**Product:** a 1U horizontal D-ring cable manager with pass-throughs to the rear, for 19-inch racks.

**Who and why**
- Installers in server rooms and wiring closets. Cords hanging from a switch or patch panel pull on the ports and block the air.
- It is bought by the dozen with the rack, so it must be cheap. Volume: 20,000 a year.

**Must fit**
- EIA-310-E, one unit (44.45 mm): panel at most 482.6 x 43.65 mm, fixings at 465.1 x 31.75 mm, 450 mm free between the rails.
- Rails with 9.5 mm square holes. M5 fixings are supplied.
- The cabinet door leaves 100 mm in front of the rails.
- At most 500 g, fixings included, so that one hand can hold it.

**Cords**
- Each ring takes 24 cords of 6 mm and is then no more than half full. Their hanging weight is 10 N a ring, for good.
- Loaded rings stay within their own rack unit.
- Rings are at most 120 mm apart.
- Cords of 4 to 8 mm go in while plugged in, with a push under 15 N.

**To the rear**
- A plug with its boot, up to 14 x 14 mm, passes through.
- From any port across a 440 mm width, a pass-through is within 80 mm sideways.
- Unused pass-throughs close off at least three quarters of their opening.

**Handling and safety**
- A 30 N knock at a ring's end leaves no break or lasting bend.
- A 30 N push on the panel bows it by less than 1 mm.
- No edge cuts a hand or a cord.
- Any plastic or rubber meets UL 94 V-0.
- Any metalwork is earthed by mounting it, without a separate wire.
- One person replaces it from the front with a screwdriver while the neighbours keep running.

**Design reasoning**

**What the cords ask for**

Twenty-four cords of 6 mm have a section of 680 mm², so a half-full ring needs a window of about 1,360 mm². The height of one unit limits the ring's width, so the area must come from its reach forward. The 10 N acts downward, well ahead of the panel. It bends each ring and twists the panel.

The cords stay plugged in, so a closed ring is out. A plain gap wide enough for 8 mm would let 6 mm cords spring out. The gap therefore has to be narrow and open under the push.

**Five rings, four holes between them**

The outer rings stand at ±200 mm, where their feet end 0.5 mm inside the ends of the panel's folds. Four rings over that span would be 133 mm apart, which is too far. Six would be 80 mm apart and add a moulding and a screw to every unit. Five give 100 mm.

A pass-through sits midway between each pair, at ±50 and ±150 mm. The worst port, 220 mm from the middle, is 70 mm from a hole. One long brush slot would serve every port, but it would cut away the centreline that the ring screws need. Four round holes leave the steel whole there.

**A ring that is its own spring**

The ring is a split loop 42 mm wide and 89 mm high. In the rack its long leg lies underneath and carries the cords, and the 5 mm gap faces up. By its far end the long leg leans 4 mm towards the short post opposite. The bar is 8 mm across, which leaves a window 26 mm wide at the foot, 22 mm at the far end and about 1,650 mm² in area.

An 8 mm cord must spread the tips by 3 mm. The material is V-0 polycarbonate, with a modulus of about 2,400 MPa. The bar's second moment of area is about 160 mm⁴. The lever from the leg to the tip is 34 mm at the foot and 30 mm at the far end. With 75 mm of leg, the hook yields about 0.22 mm per newton, so 3 mm takes about 14 N. The round tips turn the push into a wedge. With friction of 0.3 the push also comes to about 14 N.

Three other choices lose:
- **Steel wire of 6 mm** is about 35 times as stiff as this bar and would need some 480 N.
- **A glass-filled plastic of twice the stiffness** would need about 27 N.
- **A ring 72 mm high** would have a window of about 1,240 mm², which is too small, and its shorter leg would bring the push to over 15 N.

The long leg has a price. With 10 N spread along it, it droops W L³ / 8EI = 10 x 75³ / (8 x 2,400 x 160), or about 1.4 mm. I estimate that the panel's twist adds 1.1 mm at the middle ring. A straight leg, with 1.2 mm of room in its rack unit, would then hang about 1.3 mm into the next one, and more after creep. A bar stiff enough to stay inside would break the 15 N limit, so the leg leans inward instead. Against a short-term yield of about 62 MPa the stress is low: 10 N at 39 mm above the foot, over a section modulus of 36 mm³, gives about 11 MPa.

**The shape of the bar**

Cords lie on a half-round bead of 4 mm radius. Outside it runs a flat spine 3.5 mm thick. This T has about 39 mm² of plastic against 50 for a full round, so it cools faster and sinks less. Its recesses face sideways, so a mould parted in the plane of the loop releases them without slides. The ejectors push on the flats of the spine. The parting line runs along the crest of the bead, so the tool must be kept free of flash there.

**Holding the ring to the steel**

A screw from the front would put its head among the cords. I drive a 4.2 x 13 tapping screw from behind instead. Through 1.5 mm of steel it reaches 11.5 mm into the ring. The foot is only 6 mm high, so a closed dome 14 mm high stands over the screw and covers a pilot 12.8 mm deep.

The cords' weight tips the foot about its lower edge. The foot's end wall stands mostly over the rounded fold, where it has almost no flat to bear on. A heel rib 16.25 mm from the centre stands on the flat instead. The screw then carries 10 N x 45 mm / 16.25 mm, about 28 N. A 30 N knock at the end adds about 165 N, which is why I prefer a screw to plastic snaps.

Two 3.9 mm pips enter 4.2 mm holes and stop the ring from turning. Both are on the load side, so a ring cannot be fitted upside down. From the front, a ring can be changed only with the panel off the rack.

**A panel that does not bow**

A flat 1.5 mm plate across 465 mm would bow about 24 mm under a 30 N push. Folding both long edges back to a depth of 10 mm raises the second moment of area from 12 to about 620 mm⁴ and cuts the bow to about 0.5 mm. The folds are 440 mm long and pass between the rails. The grommets' lips and the screw heads lie within their depth.

Sheet of 2 mm would add about 100 g and break the mass limit. Thinner sheet would twist more under the rings.

The steel is DC01. At 20,000 a year a progressive die pierces, notches and folds it from coil. The die needs a relief at each fold end and holes clear of the bends; the large holes stay 5.2 mm from the folds' inner faces. The burr goes to the rear. Powder alone would leave a cut edge where hands hold the folds and cords turn behind them. The panel's whole rim, its reliefs and the ears' slots are therefore broken by 0.3 mm on both faces, which adds work in the die. Then the panel is powder coated. I make the bare panel 0.3 mm under the standard's limits both ways, to leave room for the powder and the die's scatter.

**Closing the pass-throughs**

An open hole leaks air and has a steel edge. A moulded TPE grommet covers the edge and closes the hole with six flaps 1 mm thick. Its 26 mm bore clears the 20 mm diagonal of the plug, with 3 mm a side for the folded flaps. The slits are 1 mm wide, so they can be moulded in, with no cutting afterwards. They and the centre eye leave about 73 of 531 mm² open.

The soft lip folds through the 30 mm hole and opens behind it, overlapping the steel by 1.25 mm all round. It also strips from the mould without slides.

**Bought parts and assembly**

The ring screws, four M5 x 16 collar screws and four cage nuts are bought. Teeth under the collars cut through the powder, so that screw and nut connect the panel to the rail.

1. Press the grommets into the coated panel from the front.
2. Set the rings on their pips.
3. Turn the panel over, with the rings held, and drive the five screws.
4. Pack the rack screws and cage nuts loose.

**Check against the brief**

- **Rack fit:** met. The bare panel is 482.3 x 43.35 mm, about 0.15 more when coated, and the folds span 440 mm. The slots give an M5 screw 3 mm of play each way across and 0.75 mm in height.
- **Door:** met, 90.5 mm in front of the rails.
- **Mass:** met, 427 g with fixings.
- **Window and ring spacing:** met, about 1,650 mm² and 100 mm.
- **10 N for good:** not shown yet. The leg carries about 11 MPa. What the chosen polycarbonate bears for good at the rack's temperature has to be worked out from its long-term data, for the screw's boss too; creep is to be tested.
- **Loaded rings within their unit:** met by calculation when first loaded, but not shown for good. Where the far bend starts, the long leg has leaned 3.5 mm. With the panel 0.75 mm low in its slots, that gives 1.2 + 3.5 - 0.75, or about 4 mm of room. The leg droops 1.4 mm, and I estimate that the panel's twist adds 1.1 mm at the middle ring and 0.2 mm at the ends. That makes 2.5 mm of sag at most and leaves about 1.5 mm for creep. The creep has to be worked out from the compound's creep modulus before release. The twist and the creep are still to be tested.
- **Cord entry:** about 14 N by calculation; to be tested.
- **30 N knock:** missed on lasting bend. Sideways at the ring's end it gives 30 x 82 / 28.6, about 86 MPa, against a yield of about 62. The surface yields from about 22 N. The moment, 2,460 N mm, is below the bar's full plastic moment of about 3,400, so I expect a slight set and no break; to be tested. The bar must become wider across the loop and thinner in its plane, with its 160 mm⁴ kept and a sideways section modulus well above 30 x 82 / 62, about 40 mm³. A knock from above misses too: 30 x 82 / 36 gives about 68 MPa. The section modulus in the loop's plane must therefore also rise well above 40 mm³. The new section has to be worked out for both, and may add some plastic.
- **30 N push on the panel:** met on the centreline, about 0.5 mm. Near an edge the push also twists the open section; to be tested there.
- **Pass-throughs:** met. The plug clears the bore, the longest way is 70 mm, and 86% of the opening is closed.
- **Edges:** met in the pass-throughs, where the grommets cover the steel. The ears' rims and slots, the reliefs and the folds' rear edges are broken by 0.3 mm on both faces, and are still to be tested against hands, and against cords that turn sharply behind the panel. The back of each ring's bead still has square corners beside the cords; they must be rounded in the model.
- **V-0:** to be confirmed for both compounds at the moulded thickness, above all the 1 mm flaps.
- **Earthing:** to be tested, on painted rails too.
- **Replacement from the front:** met with four screws while the grommets are empty. Missed for a cord in a grommet: it must be unplugged at one end, which stops its link. Holes open to the panel's edge would free it but cut through a fold, so I ask the buyer whether such a link may stop during a change. The screws are not captive.
- **Cost:** not costed.

**Still open**

- The model that follows lacks the new bar section and the rounded corners on the bead's back. These, and the long-term strength and creep still to be worked out, hold up its release.
- The buyer's answer on cords in grommets is needed before the panel's die is ordered.

design.py (build123d, millimetres) builds the pieces and their assembly, and ends with product, the parts list, where each made piece names the folder of its shop programs. Its other words: bodies: what moves as one, the first standing still; joins: how the copies of a body hold; order: each copy with the way it comes from, and how far; show: about six seconds of the product at work; stands: false if it is held, hung or bolted down; mounted: what a wall, door or bench holds; beside: lies by the product; limbs: a latch, tab or flap that bends as part of its piece; carries: the load of its use; yearly: how many are made in a year; spec: the ratings, loads, sizes and flows of such a product; tools: tool points with their payload.

FILE: design.py
"""1U cable manager for a 19-inch rack: a steel channel, five split rings and four slit grommets, with its rack screws and cage nuts."""
from build123d import *


# Panel
RACK_L, RACK_W = 482.6, 43.65  # EIA-310-E, 1U
COAT_ROOM = 0.3  # for the powder on two faces and the die's scatter
PANEL_L, PANEL_W = RACK_L - COAT_ROOM, RACK_W - COAT_ROOM
SLOT_X, SLOT_Y = 465.1, 31.75  # EIA-310-E hole centres
SLOT_L, SLOT_W = 11, 6.5
SHEET, BEND_R = 1.5, 0.8
FOLD_L, FOLD_H, FOLD_R = 440, 10, 5  # passes the EIA-310-E opening of 450
EAR_W, EAR_R = 42.8, 3
EDGE_BREAK = 0.3  # on both faces, round the panel's whole rim, its reliefs and the ears' slots
RELIEF_W, RELIEF_Y = 1.6, 18.5  # at each end of a fold
RINGS, PITCH = 5, 100
PORT_D, SCREW_HOLE_D, PIP_HOLE_D = 30, 4.8, 4.2

# Ring
RING_W, RING_H = 42, 89
BAR_D, SPINE_T, REBATE_R = 8, 3.5, 0.5  # T section: a half-round bead inside, a flat spine outside
TOP_R, BASE_R, BASE_Z = 10, 6.5, 5.5  # the bar's centre line; the cross rib's lies as high
ROOT_R, COVE_R = 1.5, 2  # blend the spine and the bead's back into the foot, and fill the wedge behind the bead's bend
POST_H, GAP = 43, 5
LEAN = 4  # of the long leg towards the post, at its far end: room for its sag under the cords
FOOT_L, FOOT_W, FOOT_H, FOOT_R, FOOT_EDGE_R = 39, 42.5, 6, 3, 1
CROSS_D, CROSS_EDGE_R = 7.5, 0.8
DOME_D, DOME_H = 6.5, 14
NOTCH_W, NOTCH_H = 9, 2.5
MARK_D, MARK_DEPTH, MARK_Z = 2.8, 0.1, (9, 34, 55, 74)  # ejector seats on the spine
DRAFT, CORE_DRAFT = 0.6, 1
WALL, RIB_T, RIB_ANGLE, CORE_R = 2.5, 1.2, 55, 0.7  # the foot is hollow, with crossed ribs
HEEL_Y, HEEL_T = 16.25, 1.5  # a rib under each leg, which stands on the panel's flat
FLUTE_W, FLUTE_H, FLUTE_FROM = 3, 7, 6  # flutes core the cross rib and the bead
FLUTE_X, FLUTE_Y = 16, 14  # their outer ends; those in the bead stay 3 short of the spine
BOSS_D, PILOT_D, PILOT_DEPTH = 8.5, 3.7, 12.8  # 0.85 d at mid depth, for polycarbonate; clears the tip of a screw that is 0.8 over length
LEAD_D, LEAD_H = 4.4, 1.4  # the screw's lead-in
PIP_D, PIP_H, PIP_LEAD, PIP_X, PIP_Y = 3.9, 2, 0.4, 8.4, 12  # both on one side, so that a ring fits one way only
LEG_Y, TOP_Z = (RING_W - BAR_D) / 2, RING_H - BAR_D / 2
PIPS = [(-PIP_X, PIP_Y), (PIP_X, PIP_Y)]

# Grommet
RIM_D, RIM_H, RIM_R, BORE_D = 38, 2, 1.2, 26
FLAP_TOP, FLAP_T = 0.5, 1  # the flaps' thickness
SLITS, SLIT_W, SLIT_END, EYE_D = 6, 1, 12.5, 3
NECK_D, NECK_H = PORT_D - 0.1, SHEET + COAT_ROOM  # fills the coated hole and spans the coated sheet
LIP_D, LIP_LAND, LIP_H, NOSE_D, MOUTH_D = 32.5, 0.6, 3.6, 29, 26.5

# Ring screw: pan-head tapping screw 4.2 x 13, from behind the panel
SCREW_D, SCREW_L, HEAD_D, HEAD_H, POINT_L, TIP_D = 4.2, 13, 8, 3.5, 3.4, 0.8

# Rack screw: DIN 967 M5 x 16, a pan head with a collar
RACK_SCREW_D, RACK_SCREW_L, COLLAR_D, COLLAR_H, PAN_D, PAN_H = 5, 16, 11.5, 1.4, 9, 4.3

# Cage nut: M5, for the EIA-310-E square hole of 9.5
NUT_W, NUT_H, CAGE_T, CAGE_BORE_D = 10.5, 4, 0.5, 7
WING_SPAN, WING_W, WING_H, WING_TIP = 9.5, 7, 2.5, 1.5

# Four of each lie beside the panel
SCREWS_AT, NUTS_AT, LOOSE_PITCH = (35, 125), (-45, 120), 25

RING_PLACES = GridLocations(PITCH, 0, RINGS, 1).local_locations
PORT_PLACES = GridLocations(PITCH, 0, RINGS - 1, 1).local_locations
LOOSE_PLACES = GridLocations(LOOSE_PITCH, LOOSE_PITCH, 2, 2).local_locations
UPWARD = (Align.CENTER, Align.MIN)


def make_panel():
    """Origin in the middle of the front face; the folds point to -z."""
    with BuildPart() as panel:
        with BuildSketch(Plane.YZ) as channel:
            with Locations((0, -FOLD_H)):
                Rectangle(PANEL_W, FOLD_H, align=UPWARD)
                Rectangle(PANEL_W - 2 * SHEET, FOLD_H - SHEET, align=UPWARD, mode=Mode.SUBTRACT)
            fillet(channel.vertices().group_by(Axis.Y)[1], BEND_R)
            fillet(channel.vertices().group_by(Axis.Y)[-1], BEND_R + SHEET)
        extrude(amount=FOLD_L / 2, both=True)
        fillet(panel.edges().filter_by(Axis.Y).group_by(Axis.Z)[0], FOLD_R)
        with BuildSketch():  # ears
            RectangleRounded(PANEL_L, EAR_W, EAR_R)
            Rectangle(FOLD_L, EAR_W, mode=Mode.SUBTRACT)
        extrude(amount=-SHEET)
        with BuildSketch():  # slots, reliefs and holes
            with GridLocations(SLOT_X, SLOT_Y, 2, 2):
                SlotOverall(SLOT_L, SLOT_W)
            with GridLocations(FOLD_L + RELIEF_W, PANEL_W, 2, 2):
                SlotOverall(PANEL_W - 2 * RELIEF_Y, RELIEF_W, rotation=90)
            with Locations(PORT_PLACES):
                Circle(PORT_D / 2)
            with Locations(RING_PLACES):
                Circle(SCREW_HOLE_D / 2)
                with Locations(PIPS):
                    Circle(PIP_HOLE_D / 2)
        extrude(amount=-SHEET, mode=Mode.SUBTRACT)
        chamfer([*panel.edges().filter_by(Axis.X).group_by(Axis.Z)[0],  # the folds' rear edges; the break runs on round their ends and the reliefs
                 *[e for e in panel.edges().filter_by(Plane.XY) if abs(e.center().X) > FOLD_L / 2 + 2 * RELIEF_W]], EDGE_BREAK)
    return panel.part


def leg_y(z):
    """The long leg's centre line, which leans towards the post."""
    return LEG_Y - LEAN * (z - BASE_Z) / (TOP_Z - BASE_Z)


def rebate():
    """What is cut from the round bar on the +x side, to leave the spine. It runs out above the foot in two blends."""
    floor = FOOT_H - 0.1  # just inside the foot's drafted top
    with BuildPart() as cutter:
        with BuildSketch(Plane.YZ.offset(SPINE_T / 2)) as outside:  # all outside the bar's centre line
            with Locations((0, floor)):
                Rectangle(2 * RING_W, RING_H, align=UPWARD)
            Polygon((-LEG_Y, floor), (leg_y(floor), floor), (leg_y(TOP_Z), TOP_Z), (-LEG_Y, TOP_Z), align=None, mode=Mode.SUBTRACT)
            fillet(outside.vertices().group_by(Axis.Y)[1], TOP_R)
            fillet(outside.vertices().group_by(Axis.Y)[0].sort_by(Axis.X)[1:-1], COVE_R)
        extrude(amount=BAR_D)
        fillet(cutter.faces().sort_by(Axis.X)[0].edges(), REBATE_R)
        with BuildSketch(Plane.XZ):
            with Locations((SPINE_T / 2, floor)):
                RectangleRounded(2 * BAR_D, 2 * RING_H, ROOT_R, align=Align.MIN)
        extrude(amount=2 * RING_W, both=True, mode=Mode.INTERSECT)
    return cutter.part


def ring_loop():
    """The split loop in the plane x = 0: hook, long leg, base and post."""
    r, cutter = BAR_D / 2, rebate()
    hook_tip, post_tip = (-LEG_Y, POST_H + GAP + r), (-LEG_Y, POST_H - r)
    with BuildPart() as loop:
        with BuildLine(Plane.YZ) as path:
            FilletPolyline(hook_tip, (-LEG_Y, TOP_Z), (leg_y(TOP_Z), TOP_Z), (LEG_Y, BASE_Z), (-LEG_Y, BASE_Z), post_tip,
                           radius=(TOP_R, TOP_R, BASE_R, BASE_R))
        with BuildSketch(Plane((0, *hook_tip))):
            Circle(r)
        sweep(path=path.line)
        with Locations((0, *hook_tip), (0, *post_tip)):
            Sphere(r)
        for base_y, top_y in ((-LEG_Y, -LEG_Y), (LEG_Y, leg_y(TOP_Z))):  # the legs run straight into the foot
            along = Plane((0, base_y, BASE_Z), x_dir=(1, 0, 0), z_dir=(0, top_y - base_y, TOP_Z - BASE_Z))
            with BuildSketch(along.offset(FOOT_H - WALL / 2 - BASE_Z)):
                Circle(r - 0.05)
            extrude(amount=2 * BASE_R)
        add([cutter, cutter.mirror(Plane.YZ)], mode=Mode.SUBTRACT)
        with BuildSketch(Plane.YZ.offset(-SPINE_T / 2)):  # ejector seats
            with Locations([(y, z) for z in MARK_Z for y in (-LEG_Y - r / 2, leg_y(z) + r / 2)] + [(0, TOP_Z + r / 2)]):
                Circle(MARK_D / 2)
        extrude(amount=MARK_DEPTH, mode=Mode.SUBTRACT)
    return loop.part


def foot_hollow():
    """The room under the foot: pockets between the ribs, flutes, edge notches and the screw's pilot."""
    with BuildPart() as hollow:
        with BuildSketch() as pockets:
            Rectangle(FOOT_L - 2 * WALL, 2 * HEEL_Y - HEEL_T)
            Circle(BOSS_D / 2, mode=Mode.SUBTRACT)
            for angle in (RIB_ANGLE, -RIB_ANGLE):
                Rectangle(2 * FOOT_W, RIB_T, rotation=angle, mode=Mode.SUBTRACT)
            fillet([v for v in pockets.vertices() if abs(v.Y) > RIB_T], FOOT_EDGE_R)
        extrude(amount=FOOT_H - WALL, taper=CORE_DRAFT)
        fillet(hollow.edges().group_by(Axis.Z)[-1], CORE_R)
        with BuildSketch():  # between each heel rib and the end wall
            inner, outer = HEEL_Y + HEEL_T / 2, FOOT_W / 2 - WALL
            with GridLocations(0, inner + outer, 1, 2):
                SlotOverall(FOOT_L - 2 * WALL, outer - inner)
        extrude(amount=FOOT_H - WALL, taper=CORE_DRAFT)
        fillet(hollow.edges(Select.LAST).group_by(Axis.Z)[-1], CORE_R)
        with BuildSketch():  # flutes
            for end, angle in ((FLUTE_X, 0), (FLUTE_Y, 90)):
                with PolarLocations((FLUTE_FROM + end) / 2, 2, angle):
                    SlotOverall(end - FLUTE_FROM, FLUTE_W)
        extrude(amount=FLUTE_H, taper=CORE_DRAFT)
        fillet(hollow.edges().group_by(Axis.Z)[-1], FOOT_EDGE_R)
        with BuildSketch():  # pilot
            Circle(PILOT_D / 2)
        extrude(amount=PILOT_DEPTH, taper=DRAFT)
        fillet(hollow.edges().sort_by(Axis.Z)[-1], FOOT_EDGE_R)
        with BuildSketch():  # lead-in
            Circle(LEAD_D / 2)
        extrude(amount=LEAD_H, taper=CORE_DRAFT)
        with BuildSketch(Plane.XZ.offset(FOOT_W / 2), Plane.XZ.offset(-FOOT_W / 2)):  # notches
            with BuildLine():
                arch = SagittaArc((-NOTCH_W / 2, 0), (NOTCH_W / 2, 0), NOTCH_H)
                Line(arch @ 1, arch @ 0)
            make_face()
        extrude(amount=WALL + FOOT_EDGE_R, both=True)
    return hollow.part


def make_ring():
    """Origin under the middle of the foot. The mould parts at x = 0, and a slide forms the underside."""
    loop, hollow = ring_loop(), foot_hollow()
    with BuildPart() as cross:
        with BuildSketch(Plane.YZ):
            with Locations((0, BASE_Z)):
                Circle(CROSS_D / 2)
        extrude(amount=FOOT_L / 2, both=True, taper=DRAFT)
        fillet(cross.faces().filter_by(Axis.X).edges(), CROSS_EDGE_R)
    with BuildPart() as ring:
        with BuildSketch(Plane.YZ):  # foot
            Rectangle(FOOT_W, 2 * FOOT_H)
        extrude(amount=FOOT_L / 2, both=True, taper=DRAFT)
        fillet([e for e in ring.edges().filter_by(Axis.Z) if abs(e.center().X) > FOOT_R], FOOT_R)
        split(bisect_by=Plane.XY)
        fillet([e for e in ring.edges() if e.center().Z > FOOT_H - FOOT_EDGE_R and abs(e.center().X) > FOOT_R], FOOT_EDGE_R)
        add([cross.part, loop])
        with Locations((0, 0, DOME_H - DOME_D / 2)):  # dome over the screw
            Sphere(DOME_D / 2)
            Cylinder(DOME_D / 2, DOME_D, align=(Align.CENTER, Align.CENTER, Align.MAX))
        add(hollow, mode=Mode.SUBTRACT)
        with BuildSketch(Plane.XY.offset(-PIP_H)):  # pips
            with Locations(PIPS):
                Circle(PIP_D / 2)
        extrude(amount=PIP_H + FOOT_H - WALL / 2, taper=-DRAFT)
        chamfer(ring.edges().group_by(Axis.Z)[0], PIP_LEAD)
    return ring.part


def make_grommet():
    """Origin on the axis, under the rim."""
    bore, neck, lip, nose_z = BORE_D / 2, NECK_D / 2, LIP_D / 2, -NECK_H - LIP_H
    with BuildPart() as grommet:
        with BuildSketch(Plane.XZ) as section:
            Polygon((bore, RIM_H), (bore, FLAP_TOP - FLAP_T), (MOUTH_D / 2, nose_z), (NOSE_D / 2, nose_z), (lip, -NECK_H - LIP_LAND),
                    (lip, -NECK_H), (neck, -NECK_H), (neck, 0), (RIM_D / 2, 0), (RIM_D / 2, RIM_H), align=None)
            fillet(section.vertices().group_by(Axis.Y)[-1].sort_by(Axis.X)[-1], RIM_R)
        revolve(axis=Axis.Z)
        with BuildSketch(Plane.XY.offset(FLAP_TOP)):  # membrane, slit into flaps
            Circle(bore)
            Circle(EYE_D / 2, mode=Mode.SUBTRACT)
            with PolarLocations(SLIT_END / 2, SLITS):
                SlotOverall(SLIT_END, SLIT_W, mode=Mode.SUBTRACT)
        extrude(amount=-FLAP_T)
    return grommet.part


def make_ring_screw():
    """Pan head with a cross recess; origin under the head, shank toward -z."""
    with BuildPart() as screw:
        with BuildSketch(Plane.XZ) as section:
            Polygon((0, HEAD_H), (0, -SCREW_L), (TIP_D / 2, -SCREW_L), (SCREW_D / 2, POINT_L - SCREW_L), (SCREW_D / 2, 0),
                    (HEAD_D / 2, 0), (HEAD_D / 2, HEAD_H), align=None)
            fillet(section.vertices().group_by(Axis.Y)[-1].sort_by(Axis.X)[-1], HEAD_H / 2)
        revolve(axis=Axis.Z)
        with BuildSketch(Plane.XZ, Plane.YZ):
            with Locations((0, HEAD_H)):
                RegularPolygon(SCREW_D / 2, 4)
        extrude(amount=TIP_D / 2, both=True, mode=Mode.SUBTRACT)
    return screw.part


def make_rack_screw():
    """Pan head with a collar and a cross recess; origin under the collar, shank toward -z."""
    shank, collar, pan = RACK_SCREW_D / 2, COLLAR_D / 2, PAN_D / 2
    with BuildPart() as screw:
        with BuildSketch(Plane.XZ) as section:
            Polygon((0, PAN_H), (0, -RACK_SCREW_L), (shank, -RACK_SCREW_L), (shank, 0), (collar, 0), (collar, COLLAR_H),
                    (pan, COLLAR_H), (pan, PAN_H), align=None)
            fillet(section.vertices().group_by(Axis.Y)[-1].sort_by(Axis.X)[-1], COLLAR_H)
        revolve(axis=Axis.Z)
        with BuildSketch(Plane.XZ, Plane.YZ):
            with Locations((0, PAN_H)):
                RegularPolygon(shank, 4)
        extrude(amount=TIP_D / 2, both=True, mode=Mode.SUBTRACT)
    return screw.part


def make_cage_nut():
    """A square nut in its cage, wings up; origin under the cage."""
    cage_w, cage_h = NUT_W + 2 * CAGE_T, NUT_H + 2 * CAGE_T
    root, tip = (WING_SPAN - CAGE_T) / 2, cage_h + WING_H
    with BuildPart() as nut:
        with BuildSketch(Plane.XZ):  # the cage, wrapped round the nut
            RectangleRounded(cage_w, cage_h, 2 * CAGE_T, align=UPWARD)
            with Locations((0, cage_h - CAGE_T)):
                Rectangle(WING_SPAN - 2 * CAGE_T, CAGE_T, align=UPWARD, mode=Mode.SUBTRACT)
        extrude(amount=NUT_W / 2, both=True)
        with BuildSketch(Plane.XZ):  # wings, which hook over the rail
            with BuildLine():
                FilletPolyline((root, NUT_H), (root, tip), (root + WING_TIP, tip), radius=CAGE_T)
            trace(line_width=CAGE_T)
            mirror(about=Plane.YZ)
        extrude(amount=WING_W / 2, both=True)
        Cylinder(CAGE_BORE_D / 2, 2 * CAGE_T, mode=Mode.SUBTRACT)
        Hole(RACK_SCREW_D / 2)
    return nut.part


if __name__ == "__main__":
    panel, ring, grommet, ring_screw = make_panel(), make_ring(), make_grommet(), make_ring_screw()
    rack_screw, cage_nut = make_rack_screw(), make_cage_nut()
    face, back = Location((0, 0, FOLD_H)), Location((0, 0, FOLD_H - SHEET), (180, 0, 0))
    assembly = Compound(children=[
        face * panel,  # Panel-1
        *[place * face * ring for place in RING_PLACES],  # Ring
        *[place * face * grommet for place in PORT_PLACES],  # Grommet
        *[place * back * ring_screw for place in RING_PLACES],  # Ring screw
        *[place * Location((*SCREWS_AT, PAN_H), (180, 0, 0)) * rack_screw for place in LOOSE_PLACES],  # Rack screw
        *[place * Location((*NUTS_AT, 0)) * cage_nut for place in LOOSE_PLACES],  # Cage nut
    ])

rings, ring_screws = ([f"{name}-{n + 1}" for n in range(RINGS)] for name in ("Ring", "Ring screw"))
grommets = [f"Grommet-{n + 1}" for n in range(RINGS - 1)]
rack_screws, cage_nuts = ([f"{name}-{n + 1}" for n in range(len(LOOSE_PLACES))] for name in ("Rack screw", "Cage nut"))
HOOK_Z = POST_H + 0.5
HOOK_SWING = 5.5  # degrees, to pass a cord of 8
CORD_LOAD = 10  # newtons on each ring, away from its gap, which faces up in the rack

product = {
    "name": "1U cable manager with five rings and four pass-throughs",
    "yearly": 20000,
    "pieces": {
        "Panel": {"folder": "panel", "material": "steel DC01", "finish": "black paint"},  # powder coat all over
        "Ring": {"folder": "ring", "material": "PC V0", "finish": "black plastic"},
        "Grommet": {"folder": "grommet", "material": "TPE", "finish": "black rubber"},
        "Ring screw": {"bought": "TAPPING 4.2x13", "finish": "zinc steel"},
        # Teeth under the collar cut through the powder and earth the panel on the rail
        "Rack screw": {"bought": "rack screw DIN 967 M5x16, serrated collar, black zinc", "material": "steel", "finish": "blackened steel"},
        "Cage nut": {"bought": "cage nut M5 for 9.5 square holes", "material": "steel", "finish": "zinc steel"},
    },
    "bodies": {"frame": ["Panel-1"]},
    "joins": [[grommet, "Panel-1", "snap"] for grommet in grommets],  # a soft lip that folds through the hole and opens behind it
    "limbs": [{"name": f"hook {n + 1}", "of": ring, "box": [[-BAR_D, -RING_W, HOOK_Z], [BAR_D, RING_W, RING_H + 1]],
               "at": [0, leg_y(HOOK_Z), HOOK_Z], "axis": [-1, 0, 0], "range": [0, HOOK_SWING]} for n, ring in enumerate(rings)],
    "order": [
        {"put": ["Panel-1"]},
        {"put": grommets, "from": [0, 0, 1], "travel": 20},
        {"put": rings, "from": [0, 0, 1], "travel": 20},
        {"put": ring_screws, "from": [0, 0, -1], "travel": 25},
        {"put": rack_screws + cage_nuts, "from": [0, 0, 1], "travel": 20},
    ],
    "show": [{"move": {f"hook {n + 1}": angle}, "seconds": 0.6} for n in range(RINGS) for angle in (HOOK_SWING, 0)],
    "carries": [{"on": rings, "newtons": CORD_LOAD * RINGS, "way": [0, 1, 0]}],
    "stands": False, "mounted": ["Panel-1"], "beside": rack_screws + cage_nuts,  # they come loose, and bolt the ears to the rails
    "spec": {
        "size": [RACK_L, RACK_W, FOLD_H + RING_H], "grams": 427, "watts": 0,  # the mass counts the rack screws and cage nuts
        "mates": [["Panel-1", "rack 19 1U"]],
        "swap": {"pull": [0, 0, 1], "grip": "Ring-3", "tools": True, "undo": rack_screws},
    },
}
